Hand-over note, after the visit to a motor-home builder

They want a motorized patio awning in a closed cassette for the side of their larger coach. Owners sit and cook under it, on the coast as often as inland.

**Where it goes**
- A free strip of side wall 4,300 mm long and 400 mm high. Its lower edge, where the cassette's underside will be, is 3.2 m above ground.
- Below the strip are locker doors and the entry door: nothing may be fixed there or stand on the ground.
- The wall is 50 mm thick and can be reached from inside. It is stiffened only over the last 600 mm at each end of the strip and 200 mm in the middle.
- Shut, it may stand out 250 mm at most.
- Walls lean up to 2 degrees. The fitter must be able to correct for that.

**What it must do**
- Shade at least 2.6 m out from the wall and 3.7 m along it.
- Keep low sun off the chairs: front edge at least 700 mm below the cassette's underside, with 1.9 m of headroom left.
- Feel open near the coach: at 1.2 m out, nothing more than 200 mm below the underside.
- Carry 250 N hung from the middle of the front edge, fully out.
- Work by remote control from 120 V, 60 Hz, and open or close within a minute.
- Close by itself when wind gets up. One person must be able to close it without power.
- Stay shut and quiet on the road.
- Stand sun, light rain and salt air.

**Business**
- 2,000 a year, at a works cost of about 1,400 dollars.
- 135 kg at most, with fixings.

We saw, machine, cut and bend sheet, weld, coat, sew and assemble. Our suppliers cast, forge, extrude, mould, roll-form and wind springs, and sell drives, controls, rope and fasteners.

# The design

**What the strip of wall decides**

Nothing may stand below the strip, so legs are out and the awning must hang from its own arms. A single swinging arm on each side can't be much over 2.1 m if the two are to fold into a 4.3 m box without crossing, and 2.6 m is asked. Each arm therefore has two sections and an elbow, folding toward the middle. With 1,486 mm between pins the front rail reaches about 2.95 m from the wall.

The shoulders sit 1,810 mm from the middle, with their supports at 1,860 to 1,970 mm. That is in front of the stiffened ends of the wall, where a 483 mm wall bracket takes six M10 bolts. A 140 mm bracket with three bolts holds the middle.

**Roller above the arms**

Folded arms take 117 mm of depth and the full roll 102 mm at its seams. Side by side, with 35 mm for bracket and back wall, they exceed the permitted 250 mm before there is any clearance or front skin. I put the roller above the arms instead. The box is then 336 mm high and stands out 215 mm. It needs 15 mm of lift to hook on, which the 400 mm strip gives.

**Two slopes**

A straight arm whose rail hangs 700 mm down would already be about 240 mm down at 1.2 m, against 200 allowed. So the inner sections slope at 8 degrees and the outer ones fall more steeply. The elbow pin is rolled 14.5 degrees and leans 6 degrees along the arm. Fully out, the outer section falls at about 24 degrees. Without the lean it would fall at about 12, and the rail would hang only some 500 mm down.

A 44 mm crossbar holds the cloth up at the break. It rides on a pin beside each elbow. These pins move apart as the arms open, so each carries a slider inside the bar, and a cord loop round two end pulleys keeps the bar centred. The bar is 4,020 mm long; tongues on its caps bring it to 4,126 mm, under the whole 4,124 mm of cloth.

**Pushing the rail out**

I want at least 40 Nm at each elbow to keep the cloth taut. Two extension springs in the inner section pull a cable round a drum with a 34 mm lever. They give 2 × 1,547 N × 34 mm = 105 Nm shut and 2 × 984 N × 34 mm = 67 Nm fully out. One spring would leave 33 Nm. The two 31 mm springs fit one above the other in the 40 × 65 mm bore.

**Drawing it in**

The cloth's pull is estimated at up to 520 N. On the full 46 mm roll that is 24 Nm, so a 50 Nm tubular motor has twice what it needs. Full travel is about 10.7 turns, or 46 s at 14 rpm. The motor comes with receiver, brake, limits, obstacle stop and hand override, which saves a control box. A crank reaches the override through a 16 mm hole in the floor. A radio wind sensor sits in the rail, so no wire runs down the arms.

Shut, the rail's upper edge lands on the cover's lip, and its lower edge stops less than 6 mm from the housing. Bare metal there would leave a caught hand nothing that gives. So a hollow rubber strip, 9 mm wide and 5 mm thick, runs along each: one on the cover's lip, facing the rail's edge while the gap is still a finger wide, and one on the front edge of the housing's floor.

**Carrying the arms**

Fully out, the hung load gives each arm 125 N × 2.88 m = 360 Nm at the shoulder. I estimate 450 Nm more from the moving parts' own weight. The 45 × 70 × 2.5 mm oval tube has a section modulus of about 7,070 mm³, so 810 Nm gives 115 MPa in 6061-T6. Steel arms of the same sizes would weigh nearly three times as much and add over 25 kg, which breaks the mass limit.

At the shoulder the connection plate turns on its upper bolt. A pitch screw moves the lower one 4.5 mm each way over 94 mm, or 2.7 degrees, to correct a leaning wall.

The arms sag, so the rail comes home low. Gliding angles at its ends ride up on rollers at the shoulders, lift it, and carry it on the road. The cloth's tension and the motor's brake keep it shut.

**How the pieces are made**

- *Housing, cover, rail, crossbar and roller:* extruded 6063-T6. Hooks, tracks, rope channels and screw ports come with the section. Roll-formed steel would need them added piece by piece, which the cost aim rules out. Walls stay even, at 2 to 3.2 mm over most of each section.
- *Wall brackets, locks, shoulder supports, connection plates and rail connectors:* slices of 6061 profile, drilled square to their faces.
- *Eight arm fittings an awning:* forged 6061, then machined. Half an hour more milling on each, from solid, would add about 280 dollars at 70 an hour, a fifth of the cost aim. Forging asks for 3 degrees of draft and one parting.
- *Plugs, caps, sliders and spring shoes:* moulded glass-filled nylon, with draft and thin walls.
- *End plates:* laser-cut sheet.
- *Cloth:* acrylic canvas comes about 1.5 m wide, so three widths are lapped 20 mm, with seams along the pull.

Bought parts are the motor, wind sensor, ropes, soft strips, bushes, gland and fasteners. Most exposed fasteners are stainless.

**Order of assembly**

1. Bond and screw the elbow fittings and wrist eyes into the tubes, press in the bushes and pin the elbows.
2. Push springs, shoe with its cable, and yoke into the inner sections, pin the cable's loop to the drum, draw the yoke back and pin it, then bond in the shoulder eyes.
3. Slide gutter and shoulder supports into the housing; fit the glide rollers.
4. Bolt on the arms, then the rail with its gliding angles, then the crossbar.
5. Slide in the motor and roller, then the cloth with its ropes, the gudgeon with its bracket, and the cover. Stick on the soft strips.
6. Bolt the brackets to the wall, hang the cassette, tighten the slide locks from below, fit the end plates, wire it and set the limits.

**Check against the brief**

- *Strip and stand-out:* met; 4,271 of 4,300 mm over the rail's end screws, 336 of 400 mm high, 215 of 250 mm out.
- *Nothing below; stiffened wall used:* met; 483 mm brackets in the 600 mm ends, 140 in the middle 200.
- *Leaning wall, 2 degrees:* met, 2.7 each way.
- *Shade:* met, about 2.95 m by 4.12 m against 2.6 by 3.7.
- *Front edge 700 mm down:* met; about 785 mm before sag, estimated at 955 with it.
- *Headroom:* to be tested. At the steepest setting I estimate a 1,085 mm drop, which leaves 2.1 m.
- *200 mm at 1.2 m out:* to be tested; 105 mm before sag, perhaps 170 with it. On an upright wall the steepest setting would add 54 mm and break the limit, so it must be kept for walls that lean back.
- *250 N:* to be tested. The tubes have margin, at 115 MPa against a yield of about 240, but the bonded joints need proof.
- *Supply and remote control:* met, with a 120 V motor, to be ordered for 60 Hz, and a handset, which is not drawn.
- *Hand closing:* not shown. The hand crank, not drawn either, must reach the override, about 3.4 m up, and its effort be worked out from the override's gear ratio.
- *One minute:* met, 46 s at rated speed.
- *Closing in wind, road travel, sun, rain and salt:* to be tested. The hinge pins are hardened 420, which resists salt less well than 304; if they rust, 431 must replace it.
- *135 kg:* estimated at 122, to be weighed. Hanging it takes a lift, and the fitting instructions must say so: four fitters would each have close to 30 kg overhead, 3.2 m up, and could drop it.
- *Cost at 2,000 a year:* not costed; it needs suppliers' quotes and our own hours. Extruded features, forged fittings and the complete motor serve it.

Weak spots, all still open:

- The spring hooks have only about 2% in hand, so the wire grade must not drop. A longer cable must ease them; 67 Nm leaves room above 40.
- At either end of the pitch range the box shuts about 3 mm early, with gaps of about 10 mm in places. At the steepest setting the rail's lower edge also squeezes the housing's soft strip by about 2 mm. The in limit must be reset after each change, and the rail connectors need a tilt adjustment to match.
- With the roller's sag, the full roll clears the gutter by only about 2.5 mm at the seams, so the gutter's front lip must come down.
- The hinge faces stay as forged. Unless the forger can hold them within the forks' 0.9 mm of play, they must be milled.
- The soft strips cushion the two long closing edges but don't limit the force; only the motor's obstacle stop does. The end plates' curved edges close to 3 mm from the rail's and have no room for a strip. That can crush a hand: 50 Nm on the 46 mm roll is about 1,090 N. The motor needs a far lower force limit near shut, and before release the closing force must be measured, at those bare edges too, and proved harmless. Until then, safe closing is missed.

design.py (build123d, millimetres) builds the pieces and their assembly, and ends with product, the parts list, where each made piece names the folder of its shop programs. Part 1 of 2:

FILE: design.py
from math import asin, atan2, cos, degrees, radians, sin, sqrt, tan

from build123d import *


# Cassette. Sections are drawn as (depth from the back, height over the underside).
length = 4267  # over the end plates' screws
mount_height = 560  # of the underside, over the lead rail as drawn
plate_t = 4
end = length / 2 - plate_t - 4
height, depth, shoulder_r = 336, 205, 85
step_z, lip_u, lip_z = 207, 195, 169
floor_u, notch_at, notch_r = 74, (82, 182), 130  # the end plate's cut-away for the rail
wall, back = 3.2, 22
inside = back + wall
ribs = (42, 62, 80)
hooks, hook_t, hook_lip, track_u = (218, 108), 5, 14, 41  # wall grooves and the upper track
floor_lip, foot_u, track_play = 13, floor_u - wall - 1.2, 3  # the lower track, and the upright play of what slides in both
bead, gutter_bead, bead_d = (back + wall / 2, 325), (29, 165), 7
gutter_end, gutter_heel, gutter_tray = 1780, 146, [(41, 155), (105, 146), (111, 151)]  # between the shoulders, under the full roll
gutter_pilot, gutter_hole, gutter_screw_angle = 2.3, 3.2, 55  # one screw in the middle pins the gutter
housing_port, cover_port, bracket_screw, port_d = (29, 296), (197.5, 224), (50, 100), 3.8  # end plate screws
gland_z, earth_z, lead_x, gland_hole, earth_hole = 275, 245, 2096, 16.5, 5.5
drain_x, drain_d, housing_drain_u, rail_drain_u = (-2050, -1800, 1800, 2050), 8, 50, 110
soft_t, soft_w, soft_wall = 5, 9, 1
soft_at = [(lip_u, 190.5), (floor_u, 8.3)]  # just under where the rail's edge lands on the cover, and on the housing's front edge

# Wall fixing
bracket_long, bracket_inset = 483, 51
bracket_short = 140
bracket_back, bracket_t, bracket_z, bracket_top = -10, 8, 22, 280
bracket_x = length / 2 - bracket_inset - bracket_long / 2
wall_bolts, bolt_sets = [(-33, 255), (33, 255), (0, 155)], (-150, 150)  # one backing plate a set
wall_hole = 11.1
vehicle_wall, backing_t = 50, 5  # the bolts clamp this wall; it and the installer's sealant and weatherstrip are left out
lock_length, lock_heel, lock_z, lock_screw_u, lock_screws = 120, -4.5, (8, 20), 4, (-30, 30)

# Roller and motor
roller_at, roller_d, roller_wall, roller_play = (110, 210), 78, 2.5, 0.8
rope_d, channel_d, channel_r, rib_w = 5.6, 8.4, 32.3, 12.4
plug_length, plug_wall, plug_draft, journal_d, journal_hole = 36, 3, 1, 24.5, 25
roller_bracket_t, motor_d, motor_head, motor_length = 15, 45, 30, 600
motor_screws, motor_hex = (-24, 24), 20  # the 48 mm pair of a 45 mm tubular motor
screw_hole, sunk_head = 6.6, 13.5  # M6, and its ISO 10642 head
motor_x = end - roller_bracket_t
crank_x, crank_u, crank_hole, crank_hex = motor_x - motor_head / 2, 56, 16, 7  # the ball-ended hand crank reaches the motor through the floor
roller_x = motor_x - motor_head - plug_wall - roller_play
roller_length = 2 * roller_x + motor_head

# Arms. The outer section mirrors the inner one about the elbow pin, so the rail stays level
arm_length, arm_w, arm_h, arm_wall = 1486, 45, 70, 2.5
shoulder_x, shoulder_at = 1810, (70, 88)
pitch, elbow_roll, elbow_lean = 8, 14.5, 6  # the inner sections' slope, and how the elbow pin leans
elbow_offset, elbow_drop = 34, 9  # the offset is also the cable's lever
swing, full_swing = 29.5, 82  # of the inner sections from the wall: as drawn, and at the elbow's stop
wrist_pitch = pitch + 2 * elbow_roll
eye_butt, elbow_butt, eye_spigot, elbow_spigot, spigot_screw, spigot_tap = 50, 62, 85, 55, 25, 14
tube_length = arm_length - eye_butt - elbow_butt
section_screws = (eye_butt + spigot_screw, arm_length - elbow_butt - spigot_screw)
spigot_w, spigot_h = arm_w - 2 * arm_wall - 0.3, arm_h - 2 * arm_wall - 0.3
forge_draft, forge_r, body_w, body_from, slot_floor = 3, 3, 54, 44, -39
cable_bore, cable_drop, cable_depth = 25, 5.5, 85  # below the section's axis, as the drum's groove is

# Hinges
pin_d, eye_h, fork_h, fork_gap = 16, 47.5, 74, 50.4
bush_d, bush_length, bush_flange = 18, 17, (24, 1)
pin_grip, pin_tip, pin_head_d, pin_head, pin_edge, pin_play = fork_h + 0.6, 5, 22, 3, 0.8, 0.03
big_clip, small_clip = (12, 23, 1.3), (6, 12, 0.7)  # DIN 6799: groove, outside, thickness

# Two springs in each inner section pull a cable round the elbow's drum, with 105 Nm shut and 67 Nm fully out
spring_d, spring_wire, spring_coils, spring_free, spring_length, spring_z = 31, 6, 143, 910, 1138, (16, -16)
anchor_x, anchor_d, yoke_d, yoke_length, shoe_length, shoe_web, shoe_pin_d = 155, 10, 16, 58, 24, 22, 12
cable_d, groove_w, groove_cutter, groove_from, groove_arc = 5, 18, 50, 110, -210
post_d, post_length, post_depth = 8, 20, 16  # the cable's loop lies round this pin

# Shoulders and wrists. The pitch screw tilts the connection plate and carries the arm's weight, and two lock nuts clamp the setting
base_gap, plate_base, plate_w, plate_bolts, bolt_hole = 26, 24, 60, (47, -47), 12.2
support_length, support_front, jaw_u, neck_u, support_screws, support_screw_u = 110, 64, 48, 59, (25, 85), 37
jaw_tip, jaw_z = 30, (226, 238)
block_w, block_from, block_to, block_travel, block_play, block_tap = 24, -13, 42, 4.5, 0.5, 28
pitch_wall, pitch_screw_x, pitch_hole = 11, 13, 13.5  # close to the connection plate, so a support has a hole for either hand
connector_base, connector_from, connector_to, connector_bolt, connector_hole = 10, -46, 25, -33, 10.5

# Lead rail, drawn where it sits when closed
rail_z, rail_top, rail_wall, rail_r, rail_gap = 3, 201, 2.5, 30, 3
rail_end = end + 2  # its plates pass outside the cover's lip
rail_rope, rail_mouth = (195.5, 150), 36.5
rail_ports = [(196.5, 115), (190.5, 17.5)]  # the plates' screws
wrist_at = Vector(shoulder_at) + Vector(2 * elbow_offset, 0).rotate(Axis.Z, -pitch - elbow_roll)
seat = Pos(wrist_at) * Rot(Z=-wrist_pitch) * Pos(X=base_gap + connector_base)  # at the bolts' slot; x runs into the rail
sensor_size, sensor_at = (25, 38, 153), 17  # the wind sensor, up the seat from the slot

# A gliding angle at each end of the rail rides up on a roller at the shoulder, and carries the shut rail
glide_at, glide_d, glide_bore, glide_length, glide_play, glide_tap = (96, 63), 22, 12.3, 25, 0.3, 22
angle_x, angle_w, angle_t, angle_foot, angle_bends = 2014, 75, 6, 15, [8, 25]
ramp_length, ramp_slope, rest_slope = 75, 45, 25  # the roller rests in the bend, where this is a little steeper than the rail's way

# Crossbar. A cord loop round its pulleys ties the two sliders together, so it stays centred
bar_d, bar_wall, bar_length, bar_channel, bar_flat, bar_lip = 44, 2, 4020, 20, 19, 2.5
bar_pin_at = (arm_length + 24, -60, 62.5)  # the bar's axis, on the inner section
socket_top, socket_depth, socket_screw = -38, 20, -47  # from the bar's axis
bar_pin_d, neck_d, bar_pin_tip, bar_pin_edge = 9.85, 7.9, 3, 0.5
slider_t, slider_hub, cord_d, cord_hole, cord_holes = 3.2, 10, 2.4, 3, (-15, 15)
cap_t, cheek_t, pulley_at, pulley_pin_d, pulley_pin_hole = 3, 3.7, (3.5, 13), 4, 4.3
tongue_length, tongue_from, tongue_draft = 50, 15, 0.5  # each cap carries the fabric out to its edge
pulley_d, pulley_w, pulley_root, pulley_land, pulley_bore = 18, 11, 11, 1.5, 4.5

fabric_w, seam_x = 4124, 622
lap, cloth, cloth_tail = 20, 0.5, 0.5
turns, turn_pitch = 6, cloth + 0.05  # the leader, 1.5 m that is still on the roller

ON, UNDER = (Align.CENTER, Align.CENTER, Align.MIN), (Align.CENTER, Align.CENTER, Align.MAX)
cassette = Plane((0, 0, mount_height), x_dir=(0, -1, 0), z_dir=(-1, 0, 0)).location  # z runs to the left end


def opening(angle):
    """The elbow's angle when the inner section has swung out by angle."""
    a, roll, lean = radians(angle), radians(elbow_roll), radians(elbow_lean)
    return 2 * degrees(atan2(sin(a) * cos(roll), cos(a) * cos(lean) + sin(a) * sin(roll) * sin(lean)))


def to_elbow(hand):
    """From the pin at a section's eye to the elbow pin."""
    return Pos(arm_length, 0) * Rot(X=hand * elbow_roll) * Pos(0, -hand * elbow_offset) * Rot(Y=elbow_lean) * Pos(Z=-elbow_drop)


class Arm:
    """The places along the left (side 1) or right (-1) arm."""

    def __init__(self, side, angle=swing):
        self.side = side
        self.shoulder = Pos(-side * shoulder_x, -shoulder_at[0], mount_height + shoulder_at[1]) * Rot(X=pitch) * Rot(Z=90 - 90 * side)
        self.inner = self.shoulder * Rot(Z=-side * angle)
        self.fork = self.inner * to_elbow(side)
        self.drum = self.fork * Rot(Z=side * opening(angle))
        self.outer = self.drum * to_elbow(-side).inverse()
        self.wrist = self.outer * Rot(Z=-side * angle)
        self.spring = self.inner * Plane((anchor_x - (yoke_d + spring_wire) / 2, 0, 0), x_dir=(0, 0, 1), z_dir=(1, 0, 0)).location
        self.shoe = self.spring * Pos(Z=spring_length - (spring_wire + shoe_pin_d + shoe_length) / 2) * Rot(Z=-90)
        self.slider = self.inner * Pos(bar_pin_at[0], side * bar_pin_at[1], bar_pin_at[2]) * Rot(Z=side * angle)


arms = left, right = Arm(1), Arm(-1)
rail = left.wrist * Arm(1, 0).wrist.inverse() * cassette
crossbar = Pos(X=-left.slider.position.X) * left.slider * Plane((0, 0, 0), x_dir=(0, -1, 0), z_dir=(-1, 0, 0)).location


def span(start, stop, across):
    """Heading and length of taut fabric between two centres; across is the radius at the start less that at the stop, each negative if its centre is on the fabric's right."""
    line = stop - start
    return degrees(atan2(line.Y, line.X) + asin(across / line.length)), sqrt(line.length**2 - across**2)


hem_r, bar_r, core_r = rope_d / 2 + cloth, bar_d / 2 + cloth, roller_d / 2 + cloth
roll_r = core_r + turns * turn_pitch
bar_centre, rope_centre = (cassette.inverse() * crossbar).position, (cassette.inverse() * rail * Pos(*rail_rope)).position
upper_slope, upper_span = span(Vector(roller_at), bar_centre, roll_r + bar_r)
lower_slope, lower_span = span(bar_centre, rope_centre, -bar_r - hem_r)
roller = cassette * Pos(*roller_at) * Rot(Z=upper_slope - 90)  # its x points at the rope channel
exit_point = Vector(roller_at) + Vector(0, -roll_r).rotate(Axis.Z, upper_slope)
upper_run, lower_run = (cassette * Pos(exit_point) * Rot(Z=upper_slope) * Pos(X=x) for x in (0, upper_span - 1))
# Lengths of fabric as (straight, radius, turn), along the face on which the panels lap
half_turns = [(1 if k else hem_r - 1, core_r + (k + 0.5) * turn_pitch / 2, 180) for k in range(2 * turns)]
leader_path = [(1, hem_r, 270), (core_r - 1.5 - channel_r, 1.5, 90), *half_turns]
upper_path = [(upper_span - 1, 0, 0)]
lower_path = [(1, bar_r, lower_slope - upper_slope), (lower_span, hem_r, 270)]


def strip(points, thickness, radius):
    """A wall of a profile, along its centre line."""
    with BuildSketch() as sketch:
        with BuildLine():
            FilletPolyline(*points, radius=radius)
        trace(line_width=thickness)
    return sketch.sketch


def outline(points, radius=0):
    """A face from corners (x, y) or (x, y, radius)."""
    with BuildSketch() as sketch:
        Polygon(*[p[:2] for p in points], align=None)
        for x, y, r in [(*p, radius)[:3] for p in points]:
            if r:
                fillet(sketch.vertices().sort_by_distance((x, y, 0))[0], r)
    return sketch.sketch


def block(x0, x1, y0, y1, mode=Mode.ADD):
    """A rectangle between two corners, in the open sketch."""
    with Locations(((x0 + x1) / 2, (y0 + y1) / 2)):
        Rectangle(x1 - x0, y1 - y0, mode=mode)


def channel(centre, bore, mouth, angle, rim=2.5, aside=0):
    """A round channel for a screw, bead or rope in the open sketch, with its mouth toward angle."""
    with Locations(Pos(*centre) * Rot(Z=angle)):
        Circle(bore / 2 + rim)
        Circle(bore / 2, mode=Mode.SUBTRACT)
        block(0, bore / 2 + rim + 0.5, aside - mouth / 2, aside + mouth / 2, Mode.SUBTRACT)


def drains(u, z):
    """Holes in the open part, through the floor whose underside is at z."""
    with Locations(*[Plane((u, z, x), z_dir=(0, -1, 0)) for x in drain_x]):
        Hole(drain_d / 2, wall + 1)


# ---- Cassette

gutter_screw = Pos(*gutter_bead) * Rot(Z=gutter_screw_angle) * Pos(X=5.6) * Rot(Y=90)


def make_back_housing():
    mid = back + wall / 2
    with BuildPart() as part:
        with BuildSketch():
            add(strip([(mid, bead[1] - 5), (mid, wall / 2), (floor_u - wall / 2, wall / 2), (floor_u - wall / 2, floor_lip)], wall, 2))
            for z in hooks:  # grooves that hang on the wall brackets
                add(strip([(mid, z + hook_t / 2), (4.5, z + hook_t / 2), (4.5, z - hook_lip)], hook_t, 3))
            z, u = hooks[0] + hook_t / 2, track_u + hook_t / 2
            add(strip([(mid, z), (u, z), (u, hooks[0] - hook_lip)], hook_t, 3))
            for z, tip in ((wall / 2, 8), (27.6, 21)):  # the slide locks' track
                add(strip([(inside, z), (14.4, z), (14.4, tip)], wall, 2))
            with Locations(*[(inside, z) for z in ribs]):
                SlotOverall(6, 4)
            channel(bead, bead_d + 0.6, 4, 90, 3)
            channel(gutter_bead, 5.6, 3, 0, 2.8)
            channel(housing_port, port_d, 2, 0, 2.8)
        extrude(amount=end, both=True)
        for z, d in ((gland_z, gland_hole), (earth_z, earth_hole)):
            with Locations(Plane((back, z, -lead_x), z_dir=(-1, 0, 0))):
                Hole(d / 2, wall + 1)
        with Locations(gutter_screw):
            Hole(gutter_pilot / 2, 11)
        drains(housing_drain_u, 0)
        with Locations(Plane((crank_u, 0, -crank_x), z_dir=(0, -1, 0))):
            Hole(crank_hole / 2, wall + 1)
    return part.part


def make_cover():
    top, front, step, lip = height - wall / 2, depth - wall / 2, step_z + wall / 2, lip_u - wall / 2
    with BuildPart() as part:
        with BuildSketch():
            add(strip([(2, top), (front, top), (front, step), (lip, step), (lip, lip_z)], wall, [shoulder_r - wall / 2, 5, 2.5]))
            block(bead[0] - wall / 2, bead[0] + wall / 2, bead[1], top)
            with Locations(bead):
                Circle(bead_d / 2)
            channel(cover_port, port_d, 2, 180, 3.5)
        extrude(amount=end, both=True)
    return part.part


def make_gutter():
    """It catches the roll's drips. It hangs on its bead with its heel on the housing, and has room to grow in the sun."""
    front = gutter_tray[0][0]
    with BuildPart() as part:
        with BuildSketch():
            add(strip([gutter_bead, (front, gutter_bead[1]), (front, gutter_heel), (inside, gutter_heel)], 2, 4))
            add(strip(gutter_tray, 2, 4))
            with Locations(gutter_bead):
                Circle(2.5)
        extrude(amount=gutter_end, both=True)
        with Locations(gutter_screw):
            Hole(gutter_hole / 2, 11)
    return part.part


def flat(face, holes, d, thickness):
    """A piece cut from sheet."""
    with BuildPart() as part:
        with BuildSketch():
            add(face)
            with Locations(*holes):
                Circle(d / 2, mode=Mode.SUBTRACT)
        extrude(amount=thickness / 2, both=True)
    return part.part


def make_end_plate():
    corners = [(0, 0, 6), (floor_u, 0, 2), (*notch_at, notch_r), (lip_u, step_z), (depth, step_z, 6.5), (depth, height, shoulder_r), (0, height, 3)]
    return flat(outline(corners), [housing_port, cover_port, bracket_screw], 5.3, plate_t)


def make_wall_bracket(size, sets):
    front = bracket_back + bracket_t
    with BuildPart() as part:
        with BuildSketch():
            block(bracket_back, front, bracket_z, bracket_top)
            for z in hooks:
                add(strip([(front, z - 23), (11.3, z - 23), (11.3, z)], 8.6, 6))
            block(front, 12.8, bracket_z, bracket_z + 10)  # the housing leans on this foot, and the lock's screws bear under it
            block(bracket_back, lock_heel - 0.5, lock_z[0], bracket_z)
            block(bracket_back, lock_heel + 3, lock_z[0] - 5, lock_z[0])  # the lock's heel stands on this toe
        extrude(amount=size / 2, both=True)
        with Locations(*[Plane((front, z, s + x), z_dir=(1, 0, 0)) for s in sets for x, z in wall_bolts]):
            Hole(wall_hole / 2, bracket_t + 1)
    return part.part


def make_long_bracket():
    return make_wall_bracket(bracket_long, bolt_sets)


def make_short_bracket():
    return make_wall_bracket(bracket_short, [0])


def make_backing_plate():
    return flat(outline([(-55, 130), (55, 130), (55, bracket_top), (-55, bracket_top)], 10), wall_bolts, wall_hole, backing_t)


def make_slide_lock():
    """It bridges from the bracket's toe to the housing's track, so its screws draw the housing down on the hooks."""
    low, high = lock_z
    tongue = [(16.3, low, 0.3), (16.3, 3.8), (21.6, 3.8), (21.6, 25.4), (16.3, 25.4)]
    with BuildPart() as part:
        with BuildSketch():
            add(outline([(lock_heel, low), *tongue, (16.3, high), (lock_heel, high)], 0.8))
        extrude(amount=lock_length / 2, both=True)
        with Locations(*[Plane((lock_screw_u, 0, x), z_dir=(0, -1, 0)) for x in lock_screws]):
            Hole(5, 25)
    return part.part


def track_back(lift):
    """The back of whatever slides in the housing's two tracks, lift over the floor, from under the upper lip round to the lower one."""
    top, foot = hooks[0] - track_play + lift, wall + lift
    return [(jaw_u, top - hook_lip - 1), (track_u, top - hook_lip - 1), (track_u, top), (inside + 0.6, top), (inside + 0.6, 182),
            (39, 176), (39, 154), (29, 146), (29, 34), (inside, 30), (inside, foot), (foot_u, foot)]


pivot, window = (Pos(*shoulder_at) * Rot(Z=-pitch) * Pos(0, z) for z in plate_bolts)


def make_shoulder_support():
    """The screws in its jaw draw it up against the upper track."""
    jaw = [(neck_u, 156, 8), (neck_u, jaw_z[1], 8), (jaw_tip, jaw_z[1]), (jaw_tip, jaw_z[0]), (jaw_u, jaw_z[0], 3)]
    with BuildPart() as part:
        with BuildSketch():
            add(outline([*track_back(track_play), (foot_u, 30), (112, 50), (98, 148, 18), *jaw], 1))
            add(outline([(44, 72), (84, 66), (84, 112), (44, 120)], 6), mode=Mode.SUBTRACT)
            with Locations(pivot):
                Circle(6.25, mode=Mode.SUBTRACT)
            with Locations(window):  # the pitch block slides here
                block(-20, support_front, -21, 21)
                block(block_from - block_travel, support_front - pitch_wall, -block_w / 2 - 0.2, block_w / 2 + 0.2, Mode.SUBTRACT)
        extrude(amount=support_length)
        with Locations(*[window * Pos(support_front, 0, x) * Rot(Y=90) for x in (pitch_screw_x, support_length - pitch_screw_x)]):
            Hole(pitch_hole / 2, 14)
        with Locations(*[Plane((support_screw_u, jaw_z[1], x), z_dir=(0, 1, 0)) for x in support_screws]):
            Hole(4, jaw_z[1] - jaw_z[0] + 1)
        with Locations(Pos(*glide_at, support_length), Pos(*glide_at) * Rot(X=180)):
            Hole(5, glide_tap)
    return part.part


def make_pitch_block():
    """It sleeves the locking bolt right through the support, so that the bolt is in shear."""
    with BuildPart() as part:
        with BuildSketch(Plane.XY.offset(block_play - pitch_screw_x)):
            block(block_from, block_to, -block_w / 2, block_w / 2)
            Circle(bolt_hole / 2, mode=Mode.SUBTRACT)
        extrude(amount=support_length - 2 * block_play)
        with Locations(Plane.YZ.offset(block_to)):
            Hole(6, block_tap)
    return part.part


def make_clevis(base, half, reach, start, stop):
    """A slice of a forked profile, about its hinge pin at the origin; the base lies toward -x."""
    with BuildPart() as part:
        with BuildSketch(Plane.XZ.offset(start)) as section:
            block(-base_gap - base, -base_gap, -half, half)
            for z in (fork_gap / 2, -fork_h / 2):
                block(-base_gap, reach, z, z + (fork_h - fork_gap) / 2)
            fillet(section.vertices(), 1)
        extrude(amount=stop - start)
        Hole(pin_d / 2)
    return part.part


def make_connection_plate():
    with BuildPart() as part:
        add(make_clevis(plate_base, plate_bolts[0] + 12, 18, -plate_w / 2, plate_w / 2))
        with Locations(*[Plane((-base_gap - plate_base, 0, z), z_dir=(-1, 0, 0)) for z in plate_bolts]):
            Hole(bolt_hole / 2, plate_base + 1)
    return part.part


def make_rail_connector():
    with BuildPart() as part:
        add(make_clevis(connector_base, fork_h / 2, 16, connector_from, connector_to))
        with Locations(Plane((-base_gap - connector_base, -connector_bolt, 0), z_dir=(-1, 0, 0))):
            Hole(connector_hole / 2, connector_base + 1)
    return part.part


# ---- Roller


def make_roller_bracket():
    u, z = roller_at
    head = [(u + 10, z - 36, 20), (u + 40, z - 36, 20), (u + 40, z + 36, 20), (u - 42, z + 36, 20)]
    (_, under_lip), *rear = track_back(0)
    face = outline([*rear, (foot_u, 125, 30), *head, (neck_u, under_lip, 3)], 1)
    with BuildPart() as part:
        add(flat(face, [roller_at], journal_hole, roller_bracket_t))
        with Locations(*[Plane((u + x, z, -roller_bracket_t / 2), z_dir=(0, 0, -1)) for x in motor_screws]):
            CounterSinkHole(screw_hole / 2, sunk_head / 2, counter_sink_angle=90)
        with Locations(bracket_screw):
            Hole(port_d / 2)
    return part.part


def make_roller():
    with BuildPart() as part:
        with BuildSketch():
            Circle(roller_d / 2)
            Circle(roller_d / 2 - roller_wall, mode=Mode.SUBTRACT)
            block(channel_r, roller_d / 2 - 1, -rib_w / 2, rib_w / 2)
            channel((channel_r, 0), channel_d, 4, 0, (rib_w - channel_d) / 2, -2.1)
            block(channel_r, roller_d / 2, -4.1, -0.1, Mode.SUBTRACT)
        extrude(amount=roller_length)
    return part.part


def make_plug(hub_d, flanged=True):
    """A ribbed plug for the roller, notched over its rib. The flange shuts the rope's channel."""
    r = roller_d / 2 - roller_wall - 0.35
    with BuildSketch() as notch:
        with Locations((channel_r + 10, 0)):
            SlotCenterToCenter(20, rib_w + 0.2)
    with BuildPart() as part:
        with BuildSketch():
            Circle(r)
            add(notch.sketch, mode=Mode.SUBTRACT)
        extrude(amount=plug_length, taper=plug_draft)
        with BuildSketch(Plane.XY.offset(plug_length)):
            Circle(r - plug_wall)
            Circle(hub_d / 2, mode=Mode.SUBTRACT)
            add(offset(notch.sketch, plug_wall, mode=Mode.PRIVATE), mode=Mode.SUBTRACT)
            with PolarLocations(0, 3):
                Rectangle(roller_d, 2, mode=Mode.SUBTRACT)
        extrude(amount=plug_wall - plug_length, taper=plug_draft, mode=Mode.SUBTRACT)
        if flanged:
            Cone(roller_d / 2 - 0.2, roller_d / 2 - 0.3, plug_wall, align=ON)
    return part.part


def bore(d, z, depth):
    """A cored hole in the open part: d across at z, and wider by the draft at depth from there."""
    with Locations(Plane((0, 0, z), z_dir=(0, 0, depth))):
        Cone(d / 2, d / 2 + abs(depth) * tan(radians(plug_draft)), abs(depth), align=ON, mode=Mode.SUBTRACT)


def make_crown_ring():
    with BuildPart() as part:
        add(make_plug(motor_d + 7))
        bore(motor_d + 0.3, 0, plug_length)
    return part.part

def make_drive_disc():
    with BuildPart() as part:
        add(make_plug(motor_hex + 8.5, flanged=False))
        with BuildSketch(Plane.XY.offset(plug_length)):
            RegularPolygon(motor_hex / 2 + 0.05 + (plug_length - plug_wall) * tan(radians(plug_draft)), 6, major_radius=False)
        extrude(amount=plug_wall - plug_length, taper=plug_draft, mode=Mode.SUBTRACT)
        Hole(8.2)
    return part.part


def make_gudgeon():
    with BuildPart() as part:
        add(make_plug(journal_d))
        with Locations(Rot(X=180)):
            Cone(journal_d / 2, journal_d / 2 - roller_bracket_t * tan(radians(plug_draft)), roller_bracket_t, align=ON)
        bore(journal_d - 7, plug_wall, plug_length)
        bore(journal_d - 7, 0, -roller_bracket_t)
    return part.part

def make_motor():
    with BuildPart() as part:
        with BuildSketch():
            RectangleRounded(72, 72, 14)
        extrude(amount=motor_head)
        Cylinder(motor_d / 2, motor_length, align=ON)
        with Locations(*[(x, 0) for x in motor_screws]):
            Cylinder(3, 20, align=ON, mode=Mode.SUBTRACT)
        with BuildSketch(Plane((motor_screws[0], -36, motor_head / 2), z_dir=(0, 1, 0))):  # the hand override
            RegularPolygon(crank_hex / 2, 6, major_radius=False)
        extrude(amount=20, mode=Mode.SUBTRACT)
        with Locations((0, 0, motor_length)):
            Hole(8.05, 30)
        with Locations((0, 0, motor_length - 15)):
            Cylinder(12.2, 10.2, mode=Mode.SUBTRACT)
    return part.part


def make_motor_shaft():
    with BuildPart() as part:
        with BuildSketch(Plane.XY.offset(plug_wall)):
            RegularPolygon(motor_hex / 2, 6, major_radius=False)
        extrude(amount=plug_length - plug_wall + 0.5)
        with Locations((0, 0, -5)):
            Cylinder(8, plug_length + 35, align=ON)
        with Locations((0, 0, plug_length + 16)):
            Cylinder(12, 10)
        clip_groove(big_clip, 0)
    return part.part


def make_fabric(path, width, layer):
    """Fabric that starts along x from the origin; layer is 1 over the lap and -1 under it."""
    with BuildPart() as part:
        with BuildSketch():
            with BuildLine():
                ends = []
                for aside in (0, layer * cloth):
                    point, way = Vector(0, aside), Vector(1, 0)
                    for straight, radius, turn in path:
                        run = Line(point, point + way * straight)
                        arc = JernArc(run @ 1, way, radius - (aside if turn > 0 else -aside), turn)
                        point, way = arc @ 1, arc % 1
                    ends.append(Line(point, point + way * cloth_tail) @ 1)
                Line((0, 0), (0, layer * cloth))
                Line(*ends)
            make_face()
        extrude(amount=width / 2, both=True)
    return part.part


side_w, middle_w = fabric_w / 2 - seam_x, 2 * (seam_x + lap)


def make_leader():
    return make_fabric(leader_path, fabric_w, 1)


def make_upper_panel(width, layer):
    with BuildPart() as part:
        with BuildSketch():
            block(0, upper_span - 1, min(0, layer * cloth), max(0, layer * cloth))
        extrude(amount=width / 2, both=True)
    return part.part


def make_upper_side_panel():
    return make_upper_panel(side_w, 1)


def make_upper_middle_panel():
    return make_upper_panel(middle_w, -1)


def make_lower_side_panel():
    return make_fabric(lower_path, side_w, 1)


def make_lower_middle_panel():
    return make_fabric(lower_path, middle_w, -1)


# ---- Arms


def forged(face, thickness):
    """A shape with draft to both sides of the parting at z = 0."""
    with BuildPart() as part:
        extrude(face, thickness / 2, dir=(0, 0, 1), taper=forge_draft)
        fillet(part.faces().sort_by(Axis.Z)[-1].edges(), forge_r)
        mirror(about=Plane.XY)
    return part.part


def spigot_plane(hand):
    """Where a section's tube butts on its elbow fitting; z runs into the tube, and x across its width."""
    return to_elbow(hand).inverse() * Plane((arm_length - elbow_butt, 0, 0), x_dir=(0, 1, 0), z_dir=(-1, 0, 0)).location


eye_plane = Plane.YZ.offset(eye_butt).location


def make_fitting(forging, butt, spigot_length):
    """A forging with its spigot milled and tapped."""
    with BuildPart() as part:
        add(forging)
        with BuildSketch(Plane(butt)):
            Rectangle(100, 120)
            SlotOverall(spigot_h, spigot_w, rotation=90, mode=Mode.SUBTRACT)
        extrude(amount=spigot_length, mode=Mode.SUBTRACT)
        with Locations(butt * Pos(Z=spigot_length)):
            Box(100, 120, 20, align=ON, mode=Mode.SUBTRACT)
        with Locations(*[butt * Pos(s * spigot_w / 2, 0, spigot_screw) * Rot(Y=90 * s) for s in (1, -1)]):
            Hole(3, spigot_tap)
    return part.part


def eye_forging():
    w, far = body_w / 2 - 2, eye_butt + eye_spigot + 4
    with BuildPart() as part:
        add(forged(outline([(-21, -21, 20), (60, -21, 6), (60, 21, 6), (-21, 21, 20)]), eye_h))
        add(forged(outline([(36, -w), (far, -w), (far, w), (36, w)], 6), fork_h))
        fillet(part.edges(Select.NEW), forge_r)
    return part.part


def make_arm_eye():
    with BuildPart() as part:
        add(make_fitting(eye_forging(), eye_plane, eye_spigot))
        Hole(bush_d / 2)
    return part.part


near, far_side, stub = elbow_offset - body_w / 2, elbow_offset + body_w / 2, -elbow_butt - elbow_spigot - 6.5


def socket(hand):
    """The crossbar's axis over the elbow fork; z runs up the crossbar pin."""
    return to_elbow(hand).inverse() * Pos(bar_pin_at[0], hand * bar_pin_at[1], bar_pin_at[2])


def fork_forging():
    stop = body_from + fork_gap * tan(radians(forge_draft))  # the drum's shoulder meets the lugs here
    nose = [tuple(Vector(stop, y).rotate(Axis.Z, opening(full_swing) - 180))[:2] for y in (0, 34)]
    top = socket(1) * Pos(Z=socket_top)
    with BuildPart() as part:
        add(forged(outline([(stub, near), (-34, near), (-18, -28, 20), (26, -38, 14), *nose, (-30, far_side, 30), (stub, far_side)], 6), fork_h))
        with Locations((top.position.X, top.position.Y + 2)):
            Cone(14.5, 11.5, fork_h / 2 + 20, align=ON)
        fillet(part.edges(Select.NEW), forge_r - 0.5)
        with Locations(top):
            Cylinder(15, 20, align=ON, mode=Mode.SUBTRACT)
    return part.part


def make_left_fork():
    with BuildPart() as part:
        add(make_fitting(fork_forging(), spigot_plane(1), elbow_spigot))
        with Locations((slot_floor + 60, 0)):
            Box(120, 140, fork_gap, mode=Mode.SUBTRACT)
        Hole(pin_d / 2)
        with Locations(spigot_plane(1) * Pos(0, cable_drop, elbow_spigot)):
            Hole(cable_bore / 2, cable_depth)
        with Locations(socket(1) * Pos(Z=socket_top)):
            Hole(5, socket_depth)
        with Locations(socket(1) * Pos(Z=socket_screw) * Rot(X=90)):
            Cylinder(2.5, 20, align=ON, mode=Mode.SUBTRACT)
    return part.part


def make_right_fork():
    return mirror(make_left_fork(), Plane.XZ)


drum_r = elbow_offset - cable_d / 2


def drum_forging():
    r = elbow_offset + 3.5
    with BuildPart() as part:
        add(forged(outline([(r, r, r - 0.5), (-r, r, r - 0.5), (-r, -12, 6), (-60, -12, 6), (-60, -54, 6), (-24, -r, 6), (r, -r, r - 0.5)]), eye_h))
        add(forged(outline([(stub, -far_side), (-body_from, -far_side), (-body_from, -near), (stub, -near)], 6), fork_h))
        with BuildSketch(Plane.YZ):  # this flank lies along the shut rail's seat
            flank = (fork_h / 2 * tan(radians(elbow_roll)) - far_side, -fork_h / 2, forge_r)
            add(outline([(-far_side, 0), flank, (-elbow_offset, -fork_h / 2), (-elbow_offset, -fork_h), (-far_side, -fork_h)]))
        extrude(amount=stub, mode=Mode.SUBTRACT)
    return part.part


def make_left_drum():
    with BuildPart() as part:
        add(make_fitting(drum_forging(), spigot_plane(-1), elbow_spigot))
        with BuildSketch():
            Circle(drum_r + 8)
            Circle(drum_r, mode=Mode.SUBTRACT)
            Polygon((0, 0), *[Vector(80, 0).rotate(Axis.Z, a) for a in (groove_from, 180, groove_from + groove_arc)], align=None, mode=Mode.SUBTRACT)
            with PolarLocations(drum_r + groove_cutter / 2, 2, groove_from, groove_arc, endpoint=True):
                Circle(groove_cutter / 2)
        extrude(amount=groove_w / 2, both=True, mode=Mode.SUBTRACT)
        Hole(bush_d / 2)
        with Locations(Plane.XZ.offset(drum_r)):
            Hole(post_d / 2, post_depth)
    return part.part


def make_right_drum():
    return mirror(make_left_drum(), Plane.XZ)


def make_outer_section():
    with BuildPart() as part:
        with BuildSketch(Plane(eye_plane)):
            SlotOverall(arm_h, arm_w, rotation=90)
            SlotOverall(arm_h - 2 * arm_wall, arm_w - 2 * arm_wall, rotation=90, mode=Mode.SUBTRACT)
        extrude(amount=tube_length)
        with Locations(*[Pos(X=x) * Rot(X=90) for x in section_screws]):
            Hole(screw_hole / 2)
    return part.part


def make_inner_section():
    with BuildPart() as part:
        add(make_outer_section())
        with Locations(Pos(X=anchor_x) * Rot(X=90)):
            Hole(anchor_d / 2)
    return part.part


def make_spring_yoke():
    """Both springs hook on it, above and below the anchor pin."""
    with BuildPart() as part:
        Cylinder(yoke_d / 2, yoke_length)
        with Locations(Rot(X=90)):
            Hole(anchor_d / 2)
    return part.part


def make_shoe_moulding():
    with BuildPart() as part:
        with BuildSketch():
            SlotOverall(spigot_h, spigot_w, rotation=90)
        extrude(amount=shoe_length, taper=plug_draft)
        with BuildSketch(Plane.XY.offset(shoe_length)):
            SlotOverall(spigot_h - 6, spigot_w - 6, rotation=90)
            with Locations((0, shoe_web), (0, -shoe_web)):
                Rectangle(spigot_w, 3, mode=Mode.SUBTRACT)
        extrude(amount=-shoe_length, taper=plug_draft, mode=Mode.SUBTRACT)
    return part.part


def make_spring_shoe():
    """It only guides: the springs' hooks and the cable's eyes pull on its steel pin."""
    with BuildPart() as part:
        add(make_shoe_moulding())
        with Locations(Pos(Z=shoe_length / 2) * Rot(X=90)):
            Hole(shoe_pin_d / 2)
    return part.part


def make_spring():
    r = (spring_d - spring_wire) / 2
    with BuildPart() as part:
        with Locations((0, 0, 2 * r - 1)):
            add(ring(spring_d - 2 * spring_wire, spring_d, spring_length - 4 * r + 2))
        with Locations(*[Pos(Z=z) * Rot(X=90) for z in (r, spring_length - r)]):
            Torus(r, spring_wire / 2)
        Box(2 * spring_d, 2 * spring_d, spring_length, align=ON, mode=Mode.INTERSECT)
    return part.part


def clip_groove(clip, z):
    """The groove for an E-clip, under z in the open part."""
    groove, outside, thickness = clip
    with Locations((0, 0, z)):
        Cylinder(outside / 2, thickness + 0.05, align=UNDER, mode=Mode.SUBTRACT)
        Cylinder(groove / 2, thickness + 0.05, align=UNDER)


def make_hinge_pin():
    with BuildPart() as part:
        Cylinder(pin_head_d / 2, pin_head, align=ON)
        Cylinder((pin_d - pin_play) / 2, pin_grip + pin_tip, align=UNDER)
        chamfer([part.edges().sort_by(Axis.Z)[k] for k in (0, -1)], pin_edge)
        clip_groove(big_clip, -pin_grip)
    return part.part


# ---- Lead rail and crossbar


def make_lead_rail():
    top, front, bottom, web = rail_top - rail_wall / 2, depth - rail_wall / 2, rail_z + rail_wall / 2, base_gap + connector_base
    with BuildPart() as part:
        with BuildSketch():
            shell = [(lip_u + 0.1, top), (front, top), (front, bottom), (floor_u + 7, bottom), (floor_u + 7, 11)]
            add(strip(shell, rail_wall, [2, rail_r - rail_wall / 2, 2]))
            with Locations(Pos(wrist_at) * Rot(Z=-wrist_pitch)):  # the connectors' seat, with a slot for M10 bolt heads
                block(web, web + rail_wall, -44.2, 68.2)
                block(web - 2, web, fork_h / 2 + 0.3, fork_h / 2 + 3)
                block(web, web + 13.5, -10.8, 10.8)
                block(web + 4, web + 11, -8.3, 8.3, Mode.SUBTRACT)
                block(web - 1, web + 5, -5.25, 5.25, Mode.SUBTRACT)
            channel(rail_rope, channel_d, 3, 180 - rail_mouth, 3.3, 2.7)
            channel(rail_ports[0], port_d, 2, 180, 4.5)
            channel(rail_ports[1], port_d, 2, 135, 4.5)
        extrude(amount=rail_end, both=True)
        drains(rail_drain_u, rail_z)
    return part.part


def make_rail_plate():
    arc = (notch_at[0] + rail_gap, notch_at[1] + rail_top - step_z, notch_r)
    corners = [(floor_u + rail_gap, rail_z, 4), (depth, rail_z, rail_r), (depth, rail_top, 3), (lip_u, rail_top), arc]
    return flat(outline(corners), rail_ports, 5.3, plate_t)


def make_gliding_angle():
    foot = seat * Pos(-angle_t / 2, -angle_foot)
    bend = Vector(glide_at) + Vector(0, (glide_d + angle_t) / 2 + glide_play + angle_bends[1]).rotate(Axis.Z, -rest_slope)
    knee = bend - Vector(tan(radians(ramp_slope / 2)), 1) * angle_bends[1]
    heel = foot * Pos(Y=(knee.Y - foot.position.Y) / cos(radians(wrist_pitch)))
    with BuildPart() as part:
        with BuildSketch():
            add(strip([foot.position, heel.position, knee, knee - Vector(ramp_length, 0).rotate(Axis.Z, -ramp_slope)], angle_t, angle_bends))
        extrude(amount=angle_w / 2, both=True)
        with Locations(seat * Rot(Y=90)):
            Hole(connector_hole / 2, angle_t + 1)
    return part.part


def make_glide_roller():
    return ring(glide_bore, glide_d, glide_length - 2 * glide_play)


def make_crossbar():
    r, w = bar_d / 2, bar_channel / 2
    with BuildPart() as part:
        with BuildSketch():
            Circle(r)
            Circle(r - bar_wall, mode=Mode.SUBTRACT)
            for x in (w, -w - bar_wall):
                block(x, x + bar_wall, -18, 18)
            block(-w - 1, w + 1, -bar_flat, bar_lip - bar_flat)
            block(-r, r, -r, -bar_flat, Mode.SUBTRACT)
            block(-4.5, 4.5, -r, 0, Mode.SUBTRACT)
        extrude(amount=bar_length / 2, both=True)
        with Locations(*[Pos(0, pulley_at[0], s * (bar_length / 2 - pulley_at[1])) * Rot(Y=90) for s in (1, -1)]):
            Hole(pulley_pin_d / 2)
    return part.part


def make_cap_moulding():
    with BuildPart() as part:
        with BuildSketch():
            Circle(bar_d / 2)
            block(-bar_d, bar_d, -bar_d, -bar_flat, Mode.SUBTRACT)
        extrude(amount=cap_t, taper=1)
        with BuildSketch(Plane.XY.offset(cap_t)):
            for x in (bar_channel / 2 - 0.2 - cheek_t, 0.2 - bar_channel / 2):
                block(x, x + cheek_t, bar_lip - bar_flat + 0.2, 16)
        extrude(amount=22, taper=plug_draft)
        with BuildSketch() as tongue:
            Circle(bar_d / 2)
            Circle(bar_d / 2 - cap_t, mode=Mode.SUBTRACT)
            block(-bar_d, bar_d, -bar_d, tongue_from, Mode.SUBTRACT)
            fillet(tongue.vertices(), 1)
        extrude(amount=-tongue_length, taper=tongue_draft)
    return part.part


def make_crossbar_cap():
    with BuildPart() as part:
        add(make_cap_moulding())
        with Locations(Pos(0, pulley_at[0], cap_t + pulley_at[1]) * Rot(Y=90)):
            Hole(pulley_pin_hole / 2)
    return part.part


def make_pulley():
    r, w, root, land = pulley_d / 2, pulley_w / 2, pulley_root / 2, pulley_land
    with BuildPart() as part:
        with BuildSketch(Plane.XZ):
            Polygon((0, -w), (r, -w), (r, land - w), (root, -land), (root, land), (r, w - land), (r, w), (0, w), align=None)
        revolve(axis=Axis.Z)
        Hole(pulley_bore / 2)
    return part.part


slider_z = bar_lip - bar_flat + 0.2
pin_step, pin_foot, pin_clip = -bar_flat - 1.6, socket_top - socket_depth, slider_z + slider_hub + 0.2


def make_slider():
    w = bar_channel / 2 - 0.2
    with BuildPart() as part:
        with BuildSketch():
            add(outline([(-26, 0), (-14, -w), (14, -w), (26, 0), (14, w), (-14, w)], 3))
        extrude(amount=slider_t, taper=plug_draft)
        with BuildSketch():
            Circle(neck_d / 2 + slider_t)
        extrude(amount=slider_hub, taper=plug_draft)
        bore(neck_d + 0.2, 0, slider_hub)
        with Locations(*[(x, 0) for x in cord_holes]):  # the cord is knotted through these
            Hole(cord_hole / 2)
    return part.part


def make_crossbar_pin():
    with BuildPart() as part:
        with Locations((0, 0, pin_foot)):
            Cylinder(bar_pin_d / 2, pin_step - pin_foot, align=ON)
            Cylinder(neck_d / 2, pin_clip + bar_pin_tip - pin_foot, align=ON)
        chamfer([part.edges().sort_by(Axis.Z)[k] for k in (0, -1)], bar_pin_edge)
        clip_groove(small_clip, pin_clip + 0.75)
    return part.part


# ---- Standard parts


def ring(bore_d, d, thickness):
    with BuildPart() as part:
        Cylinder(d / 2, thickness, align=ON)
        if bore_d:
            Hole(bore_d / 2)
    return part.part


def screw(d, size, head_d=0, head=0):
    with BuildPart() as part:
        Cylinder(d / 2, size, align=UNDER)
        if head:
            Cylinder(head_d / 2, head, align=ON)
            fillet(part.edges().sort_by(Axis.Z)[-1], 0.7 * head)
    return part.part


def hexagon(flats, thickness, d, size=0):
    """A hexagon bolt, or without a length a nut."""
    with BuildPart() as part:
        with BuildSketch():
            RegularPolygon(flats / 2, 6, major_radius=False)
        extrude(amount=thickness)
        Cylinder(d / 2, size, align=UNDER) if size else Hole(d / 2)
    return part.part


def e_clip(groove, d, thickness):
    with BuildPart() as part:
        with BuildSketch():
            Circle(d / 2)
            Circle(groove / 2, mode=Mode.SUBTRACT)
            block(0, d, -0.43 * groove, 0.43 * groove, Mode.SUBTRACT)
        extrude(amount=thickness)
    return part.part


def make_bush():
    with BuildPart() as part:
        Cylinder(bush_flange[0] / 2, bush_flange[1], align=ON)
        Cylinder((bush_d + 0.05) / 2, bush_length - bush_flange[1], align=UNDER)
        Hole((pin_d + 0.02) / 2)
    return part.part


def make_motor_screw():
    with BuildPart() as part:
        Cylinder(3, 30, align=UNDER)
        Cone(3, 6.7, 3.7, align=UNDER)
    return part.part


def make_glide_screw():
    with BuildPart() as part:
        add(screw(12, glide_length, 18, 9))
        Cylinder(5, glide_length + 16, align=UNDER)
    return part.part


def make_soft_strip():
    """A hollow D that guards a closing edge; its flat back is at x = 0."""
    w, s = soft_w / 2, soft_wall
    with BuildPart() as part:
        with BuildSketch():
            add(outline([(0, -w), (soft_t, -w, 3.5), (soft_t, w, 3.5), (0, w)]))
            add(outline([(s, s - w), (soft_t - s, s - w, 2.5), (soft_t - s, w - s, 2.5), (s, w - s)]), mode=Mode.SUBTRACT)
        extrude(amount=end - 0.5, both=True)
    return part.part


def make_gland():
    with BuildPart() as part:
        Cylinder(8, 8, align=UNDER)
        Cylinder(10.6, 25, align=ON)
        fillet(part.edges().sort_by(Axis.Z)[-1], 4)
        Hole(5.2)
    return part.part


def on(place, x=0, y=0, z=0):
    return tuple((place * Pos(x, y, z)).position)


def along(place, x=0, y=0, z=1):
    return tuple((place * Pos(x, y, z)).position - place.position)


def facing(place, point, way):
    """A place at point whose z runs along way."""
    return place * Plane(point, z_dir=way).location


if __name__ == "__main__":
    sides = (1, -1)
    long_bracket, backing_plate, slide_lock = make_long_bracket(), make_backing_plate(), make_slide_lock()
    support, pitch_block = make_shoulder_support(), make_pitch_block()
    end_plate, rail_plate, roller_bracket, side_panel = make_end_plate(), make_rail_plate(), make_roller_bracket(), make_upper_side_panel()
    connection_plate, connector, eye, hinge_pin = make_connection_plate(), make_rail_connector(), make_arm_eye(), make_hinge_pin()
    inner_section, outer_section, shoe, spring = make_inner_section(), make_outer_section(), make_spring_shoe(), make_spring()
    cap, pulley, slider, crossbar_pin = make_crossbar_cap(), make_pulley(), make_slider(), make_crossbar_pin()
    plate_screw, section_screw, clip = screw(4.8, 16, 9.1, 4), screw(6, 10, 10.5, 3.3), e_clip(*big_clip)
    washer, nut, bush = ring(10.5, 20, 2), hexagon(16, 11.4, 10), make_bush()

    bolt_sets_x = [s * bracket_x + x for s in sides for x in bolt_sets] + [0]
    wall_holes = [facing(cassette, (bracket_back + bracket_t, z, s + x), (1, 0, 0)) for s in bolt_sets_x for x, z in wall_bolts]
    wall_nuts = [p * Pos(Z=-bracket_t - vehicle_wall - backing_t) * Rot(X=180) for p in wall_holes]
    support_x = shoulder_x + base_gap + plate_base + support_length / 2
    locks = [cassette * Pos(Z=x) for x in (support_x, -support_x, 0)]
    supports = [cassette * Pos(Z=s * support_x - support_length / 2) for s in sides]
    blocks = [cassette * window * Rot(X=90 - 90 * s) * Pos(Z=support_x - support_length / 2 + pitch_screw_x) for s in sides]
    pitch_screws = [facing(p, (support_front, 0, 0), (1, 0, 0)) for p in blocks]
    shoulder_bolts = [a.shoulder * Pos(-base_gap, 0, z) * Rot(Y=90) * Rot(Z=90) for a in arms for z in plate_bolts]
    shoulder_nuts = [p * Pos(Z=-plate_base - support_length) * Rot(X=180) for p in shoulder_bolts]
    connectors = [a.wrist * Rot(Z=90 * a.side) * Rot(X=90 - 90 * a.side) for a in arms]
    connector_bolts = [p * Pos(-base_gap, -connector_bolt) * Rot(Y=90) * Rot(Z=90) for p in connectors]
    glides = [facing(cassette, (*glide_at, s * (support_x + support_length / 2)), (0, 0, s)) for s in sides]
    angle_bolts = [rail * seat * Pos(-angle_t, 0, s * angle_x) * Rot(Y=-90) for s in sides]
    hinges = [p for a in arms for p in (a.shoulder, a.fork, a.wrist)]
    caps = [crossbar * Rot(Y=90 + 90 * s) * Pos(Z=-bar_length / 2 - cap_t) for s in sides]

    pulleys = [p * Pos(0, pulley_at[0], cap_t + pulley_at[1]) * Rot(Y=90) for p in caps]
    motor = cassette * Pos(*roller_at, -motor_x)
    drive = roller * Pos(Z=motor_length - motor_x + plug_length + 1) * Rot(X=180)
    gland, earth = (facing(cassette, (inside, z, -lead_x), (1, 0, 0)) for z in (gland_z, earth_z))
    posts = [facing(a.drum, (0, -a.side * (drum_r + cable_d), 0), (0, -a.side, 0)) for a in arms]

    assembly = Compound(children=[
        cassette * make_back_housing(),  # Back housing-1
        cassette * make_cover(),  # Cover-1
        *[cassette * Pos(*p) * make_soft_strip() for p in soft_at],  # Soft strip
        cassette * make_gutter(),  # Gutter-1
        cassette * gutter_screw * screw(2.9, 9.5, 5.6, 2.4),  # Gutter screw-1
        *[cassette * Pos(Z=s * (end + plate_t / 2)) * end_plate for s in sides],  # End plate

        *[facing(cassette, (*p, s * (end + plate_t)), (0, 0, s)) * plate_screw for s in sides for p in (housing_port, cover_port, bracket_screw)],  # End plate screw
        *[cassette * Pos(Z=s * bracket_x) * long_bracket for s in sides],  # Long bracket
        cassette * make_short_bracket(),  # Short bracket-1
        *[cassette * Pos(bracket_back - vehicle_wall - backing_t / 2, 0, x) * Rot(Y=90) * backing_plate for x in bolt_sets_x],  # Backing plate
        *[p * hexagon(16, 6.4, 10, 80) for p in wall_holes],  # Wall bolt
        *[p * washer for p in wall_nuts],  # Wall washer
        *[p * Pos(Z=2) * nut for p in wall_nuts],  # Wall nut
        *[p * slide_lock for p in locks],  # Slide lock
        *[facing(p, (lock_screw_u, bracket_z - 16, x), (0, -1, 0)) * screw(10, 16) for p in locks for x in lock_screws],  # Lock screw
        *[p * support for p in supports],  # Shoulder support
        *[facing(p, (support_screw_u, hooks[0] + hook_t + 16, x), (0, 1, 0)) * screw(8, 16) for p in supports for x in support_screws],  # Support screw
        *[p * Pos(Z=glide_play) * make_glide_roller() for p in glides],  # Glide roller
        *[p * Pos(Z=glide_length) * make_glide_screw() for p in glides],  # Glide screw
        *[p * pitch_block for p in blocks],  # Pitch block
        *[p * hexagon(18, 7.5, 12, 40) for p in pitch_screws],  # Pitch screw
        *[p * Pos(Z=-pitch_wall - 6.2) * hexagon(18, 6, 12) for p in pitch_screws],  # Pitch nut
        *[a.shoulder * connection_plate for a in arms],  # Connection plate
        *[p * hexagon(18, 7.5, 12, 160) for p in shoulder_bolts],  # Shoulder bolt
        *[p * ring(13, 35, 5) for p in shoulder_nuts],  # Shoulder washer
        *[p * Pos(Z=5) * hexagon(18, 14.4, 12) for p in shoulder_nuts],  # Shoulder nut
        *[cassette * Pos(Z=s * (end - roller_bracket_t / 2)) * roller_bracket for s in sides],  # Roller bracket
        motor * make_motor(),  # Motor-1
        *[facing(motor, (x, 0, -roller_bracket_t), (0, 0, -1)) * make_motor_screw() for x in motor_screws],  # Motor screw
        gland * make_gland(),  # Cable gland-1
        gland * Pos(Z=-wall - 2.8) * hexagon(19, 2.8, 16),  # Gland nut-1
        earth * ring(5.3, 10, 0.6),  # Earth washer-1
        earth * Pos(Z=0.6) * ring(5.3, 10, 0.8),  # Earth lug-1
        earth * Pos(Z=1.4) * screw(5, 12, 9.5, 3.7),  # Earth screw-1
        earth * Pos(Z=-wall) * Rot(X=180) * hexagon(8, 6.2, 5),  # Earth nut-1
        drive * make_motor_shaft(),  # Motor shaft-1
        drive * make_drive_disc(),  # Drive disc-1
        drive * Pos(Z=-1.325) * clip,  # Motor clip-1
        roller * Pos(Z=-roller_x - plug_wall) * make_crown_ring(),  # Crown ring-1
        roller * Pos(Z=-roller_x) * make_roller(),  # Roller-1
        roller * Pos(Z=roller_length - roller_x + plug_wall) * Rot(X=180) * make_gudgeon(),  # Gudgeon-1
        roller * Pos(channel_r + hem_r, -1) * Rot(Z=90) * make_leader(),  # Leader-1
        *[upper_run * Pos(Z=s * (seam_x + side_w / 2)) * side_panel for s in sides],  # Upper side panel
        upper_run * make_upper_middle_panel(),  # Upper middle panel-1
        *[lower_run * Pos(Z=s * (seam_x + side_w / 2)) * make_lower_side_panel() for s in sides],  # Lower side panel
        lower_run * make_lower_middle_panel(),  # Lower middle panel-1
        roller * Pos(channel_r, 0, 0.2 - roller_x) * ring(0, rope_d, roller_length - 0.4),  # Roller rope-1
        rail * Pos(*rail_rope, 0.2 - rail_end) * ring(0, rope_d, 2 * rail_end - 0.4),  # Rail rope-1
        *[p * eye for a in arms for p in (a.inner, a.outer)],  # Arm eye
        *[a.inner * inner_section for a in arms],  # Inner section
        *[a.outer * outer_section for a in arms],  # Outer section
        left.fork * make_left_fork(),  # Left fork-1
        right.fork * make_right_fork(),  # Right fork-1
        left.drum * make_left_drum(),  # Left drum-1
        right.drum * make_right_drum(),  # Right drum-1
        *[facing(p, (x, s * arm_w / 2, 0), (0, s, 0)) * section_screw for a in arms for p in (a.inner, a.outer) for x in section_screws for s in sides],  # Section screw
        *[p * Rot(X=k) * Pos(Z=eye_h / 2) * bush for a in arms for p in (a.inner, a.drum, a.outer) for k in (0, 180)],  # Bush
        *[p * Pos(Z=fork_h / 2) * hinge_pin for p in hinges],  # Hinge pin
        *[p * Pos(Z=fork_h / 2 - pin_grip - 1.325) * Rot(Z=90) * clip for p in hinges],  # Hinge clip
        *[a.spring * Pos(X=z) * Rot(Z=90) * spring for a in arms for z in spring_z],  # Spring
        *[a.inner * Pos(X=anchor_x) * make_spring_yoke() for a in arms],  # Spring yoke
        *[facing(a.inner, (anchor_x, -arm_w / 2, 0), (0, 1, 0)) * ring(6.5, anchor_d + 0.08, arm_w) for a in arms],  # Anchor pin
        *[a.shoe * shoe for a in arms],  # Spring shoe
        *[facing(a.shoe, (0, -30, shoe_length / 2), (0, 1, 0)) * ring(0, shoe_pin_d + 0.08, 60) for a in arms],  # Shoe pin
        *[p * screw(post_d + 0.06, post_length, 14, 4.8) for p in posts],  # Cable post
        *[p * connector for p in connectors],  # Rail connector
        *[p * Pos(Z=-connector_base - 4) * Rot(X=180) * hexagon(16, 6.4, 10, 30) for p in connector_bolts],  # Connector bolt
        *[p * washer for p in connector_bolts],  # Connector washer
        *[p * Pos(Z=2) * nut for p in connector_bolts],  # Connector nut
        rail * make_lead_rail(),  # Lead rail-1
        *[rail * Pos(Z=s * angle_x) * make_gliding_angle() for s in sides],  # Gliding angle
        *[p * Pos(Z=-angle_t - 4) * Rot(X=180) * hexagon(16, 6.4, 10, 25) for p in angle_bolts],  # Angle bolt
        *[p * washer for p in angle_bolts],  # Angle washer
        *[p * Pos(Z=2) * nut for p in angle_bolts],  # Angle nut
        rail * seat * Pos(-sensor_size[0] / 2, sensor_at) * Box(*sensor_size),  # Wind sensor-1
        *[rail * Pos(Z=s * (rail_end + plate_t / 2)) * rail_plate for s in sides],  # Rail plate
        *[facing(rail, (*p, s * (rail_end + plate_t)), (0, 0, s)) * plate_screw for s in sides for p in rail_ports],  # Rail plate screw
        crossbar * make_crossbar(),  # Crossbar-1
        *[p * cap for p in caps],  # Crossbar cap
        *[p * pulley for p in pulleys],  # Pulley
        *[p * Pos(Z=-20) * ring(0, pulley_pin_d + 0.08, 40) for p in pulleys],  # Pulley pin
        *[a.slider * crossbar_pin for a in arms],  # Crossbar pin
        *[a.fork * socket(a.side) * Pos(Z=socket_screw) * Rot(X=90 * a.side) * Pos(Z=bar_pin_d / 2 + 8) * screw(5, 8) for a in arms],  # Socket screw
        *[a.slider * Pos(Z=pin_step) * ring(8.4, 16, 1.6) for a in arms],  # Crossbar ring
        *[a.slider * Pos(Z=slider_z) * slider for a in arms],  # Slider
        *[a.slider * Pos(Z=pin_clip + 0.025) * e_clip(*small_clip) for a in arms],  # Slider clip
    ])

    grey, rail_grey, black = "#b4b4b6 paint", "#92929a paint", "black paint"
    profile, alloy, sheet, steel = "aluminium 6063-T6", "aluminium 6061-T6", "aluminium 5052-H32", "stainless steel 304"
    makes = [
        (profile, grey, "Back housing", "Cover"),  # profiles over 4 m are wet-painted in place of powder
        (profile, rail_grey, "Lead rail"),
        (profile, black, "Crossbar"),
        (profile, "aluminium", "Roller"),
        (sheet, grey, "End plate"),
        (sheet, rail_grey, "Rail plate"),
        (sheet, "aluminium", "Backing plate", "Roller bracket"),
        (alloy, grey, "Long bracket", "Short bracket"),
        (alloy, "aluminium", "Slide lock", "Pitch block", "Gliding angle"),
        (alloy, black, "Shoulder support", "Connection plate", "Rail connector", "Inner section", "Outer section"),
        (alloy, black, "Arm eye", "Left fork", "Right fork", "Left drum", "Right drum"),
        ("PA6-GF30", "black plastic", "Drive disc", "Crown ring", "Gudgeon", "Spring shoe", "Crossbar cap", "Slider"),
        ("PVC", "grey plastic", "Gutter"),
        ("acetal (POM)", "black plastic", "Glide roller"),
        ("fabric", "#3a6c9b fabric", "Leader", "Upper side panel", "Upper middle panel", "Lower side panel", "Lower middle panel"),  # acrylic canvas
        ("brass C360", "brass", "Pulley"),
        (steel, "stainless steel", "Crossbar pin", "Spring yoke"),
        ("stainless steel 420", "stainless steel", "Hinge pin"),
        ("spring steel", black, "Spring"),
    ]
    stainless = {
        "Wall bolt": "ISO4017 M10x80", "Wall washer": "ISO7089 M10", "Wall nut": "ISO7040 M10",
        "Shoulder bolt": "ISO4017 M12x160", "Shoulder nut": "ISO7040 M12", "Motor clip": "DIN6799 12", "Hinge clip": "DIN6799 12",
        "Earth screw": "ISO7045 M5x12", "Earth washer": "serrated lock washer DIN 6798 M5", "Earth nut": "ISO7040 M5",
        "Anchor pin": "spring pin ISO 8752 10 x 45", "Shoe pin": "grooved pin ISO 8740 12 x 60", "Cable post": "grooved pin with round head ISO 8746 8 x 20",
        "Connector bolt": "ISO4017 M10x30", "Connector washer": "ISO7089 M10", "Connector nut": "ISO7040 M10",
        "Angle bolt": "ISO4017 M10x25", "Angle washer": "ISO7089 M10", "Angle nut": "ISO7040 M10",
        "Pulley pin": "coiled spring pin ISO 8750 4 x 40", "Slider clip": "DIN6799 6", "Gutter screw": "TAPPING 2.9x9.5",
    }
    patched = {
        "Lock screw": "ISO4026 M10x16", "Support screw": "ISO4026 M8x16", "Socket screw": "ISO4026 M5x8",
        "Pitch screw": "ISO4017 M12x40", "Pitch nut": "ISO4035 M12", "Motor screw": "ISO10642 M6x30", "Section screw": "ISO7380 M6x10",
    }
    stainless |= {name: f"{size} with locking patch" for name, size in patched.items()}
    # The motor hangs on the vehicle's breaker and ground-fault interrupter; handset and hand crank are left out
    motor_name = "tubular motor 45 mm, 120 V 240 W, 50 Nm 14 rpm, with brake, hand override, thermal cut-out, obstacle stop, radio receiver and limits set by radio"
    pay_out = 47
    shut, full = -swing * pay_out, (full_swing - swing) * pay_out
    pitch_lead = 1.75 / 360
    pitch_turn = block_travel / pitch_lead

    def copies(name, first, last):
        return [f"{name}-{k}" for k in range(first, last + 1)]

    def pair(name, n):
        return copies(name, 2 * n - 1, 2 * n)

    def numbered(n, *names):
        return [f"{name}-{n}" for name in names]

    def hinge(name, fixed, moves, place, sense=1):
        return {"name": name, "type": "hinge", "on": fixed, "moves": moves, "at": on(place), "axis": along(place, z=sense)}

    def cable(d, finish, *stations):
        """Each station is a body and a place on it, whose z the cable follows."""
        return {"d": d, "finish": finish, "through": [[body, on(place), along(place)] for body, place in stations]}

    upper, lower = ([f"{run} side panel-1", f"{run} middle panel-1", f"{run} side panel-2"] for run in ("Upper", "Lower"))
    bodies, joints, couples, springs, cables = {}, [], [], [], []
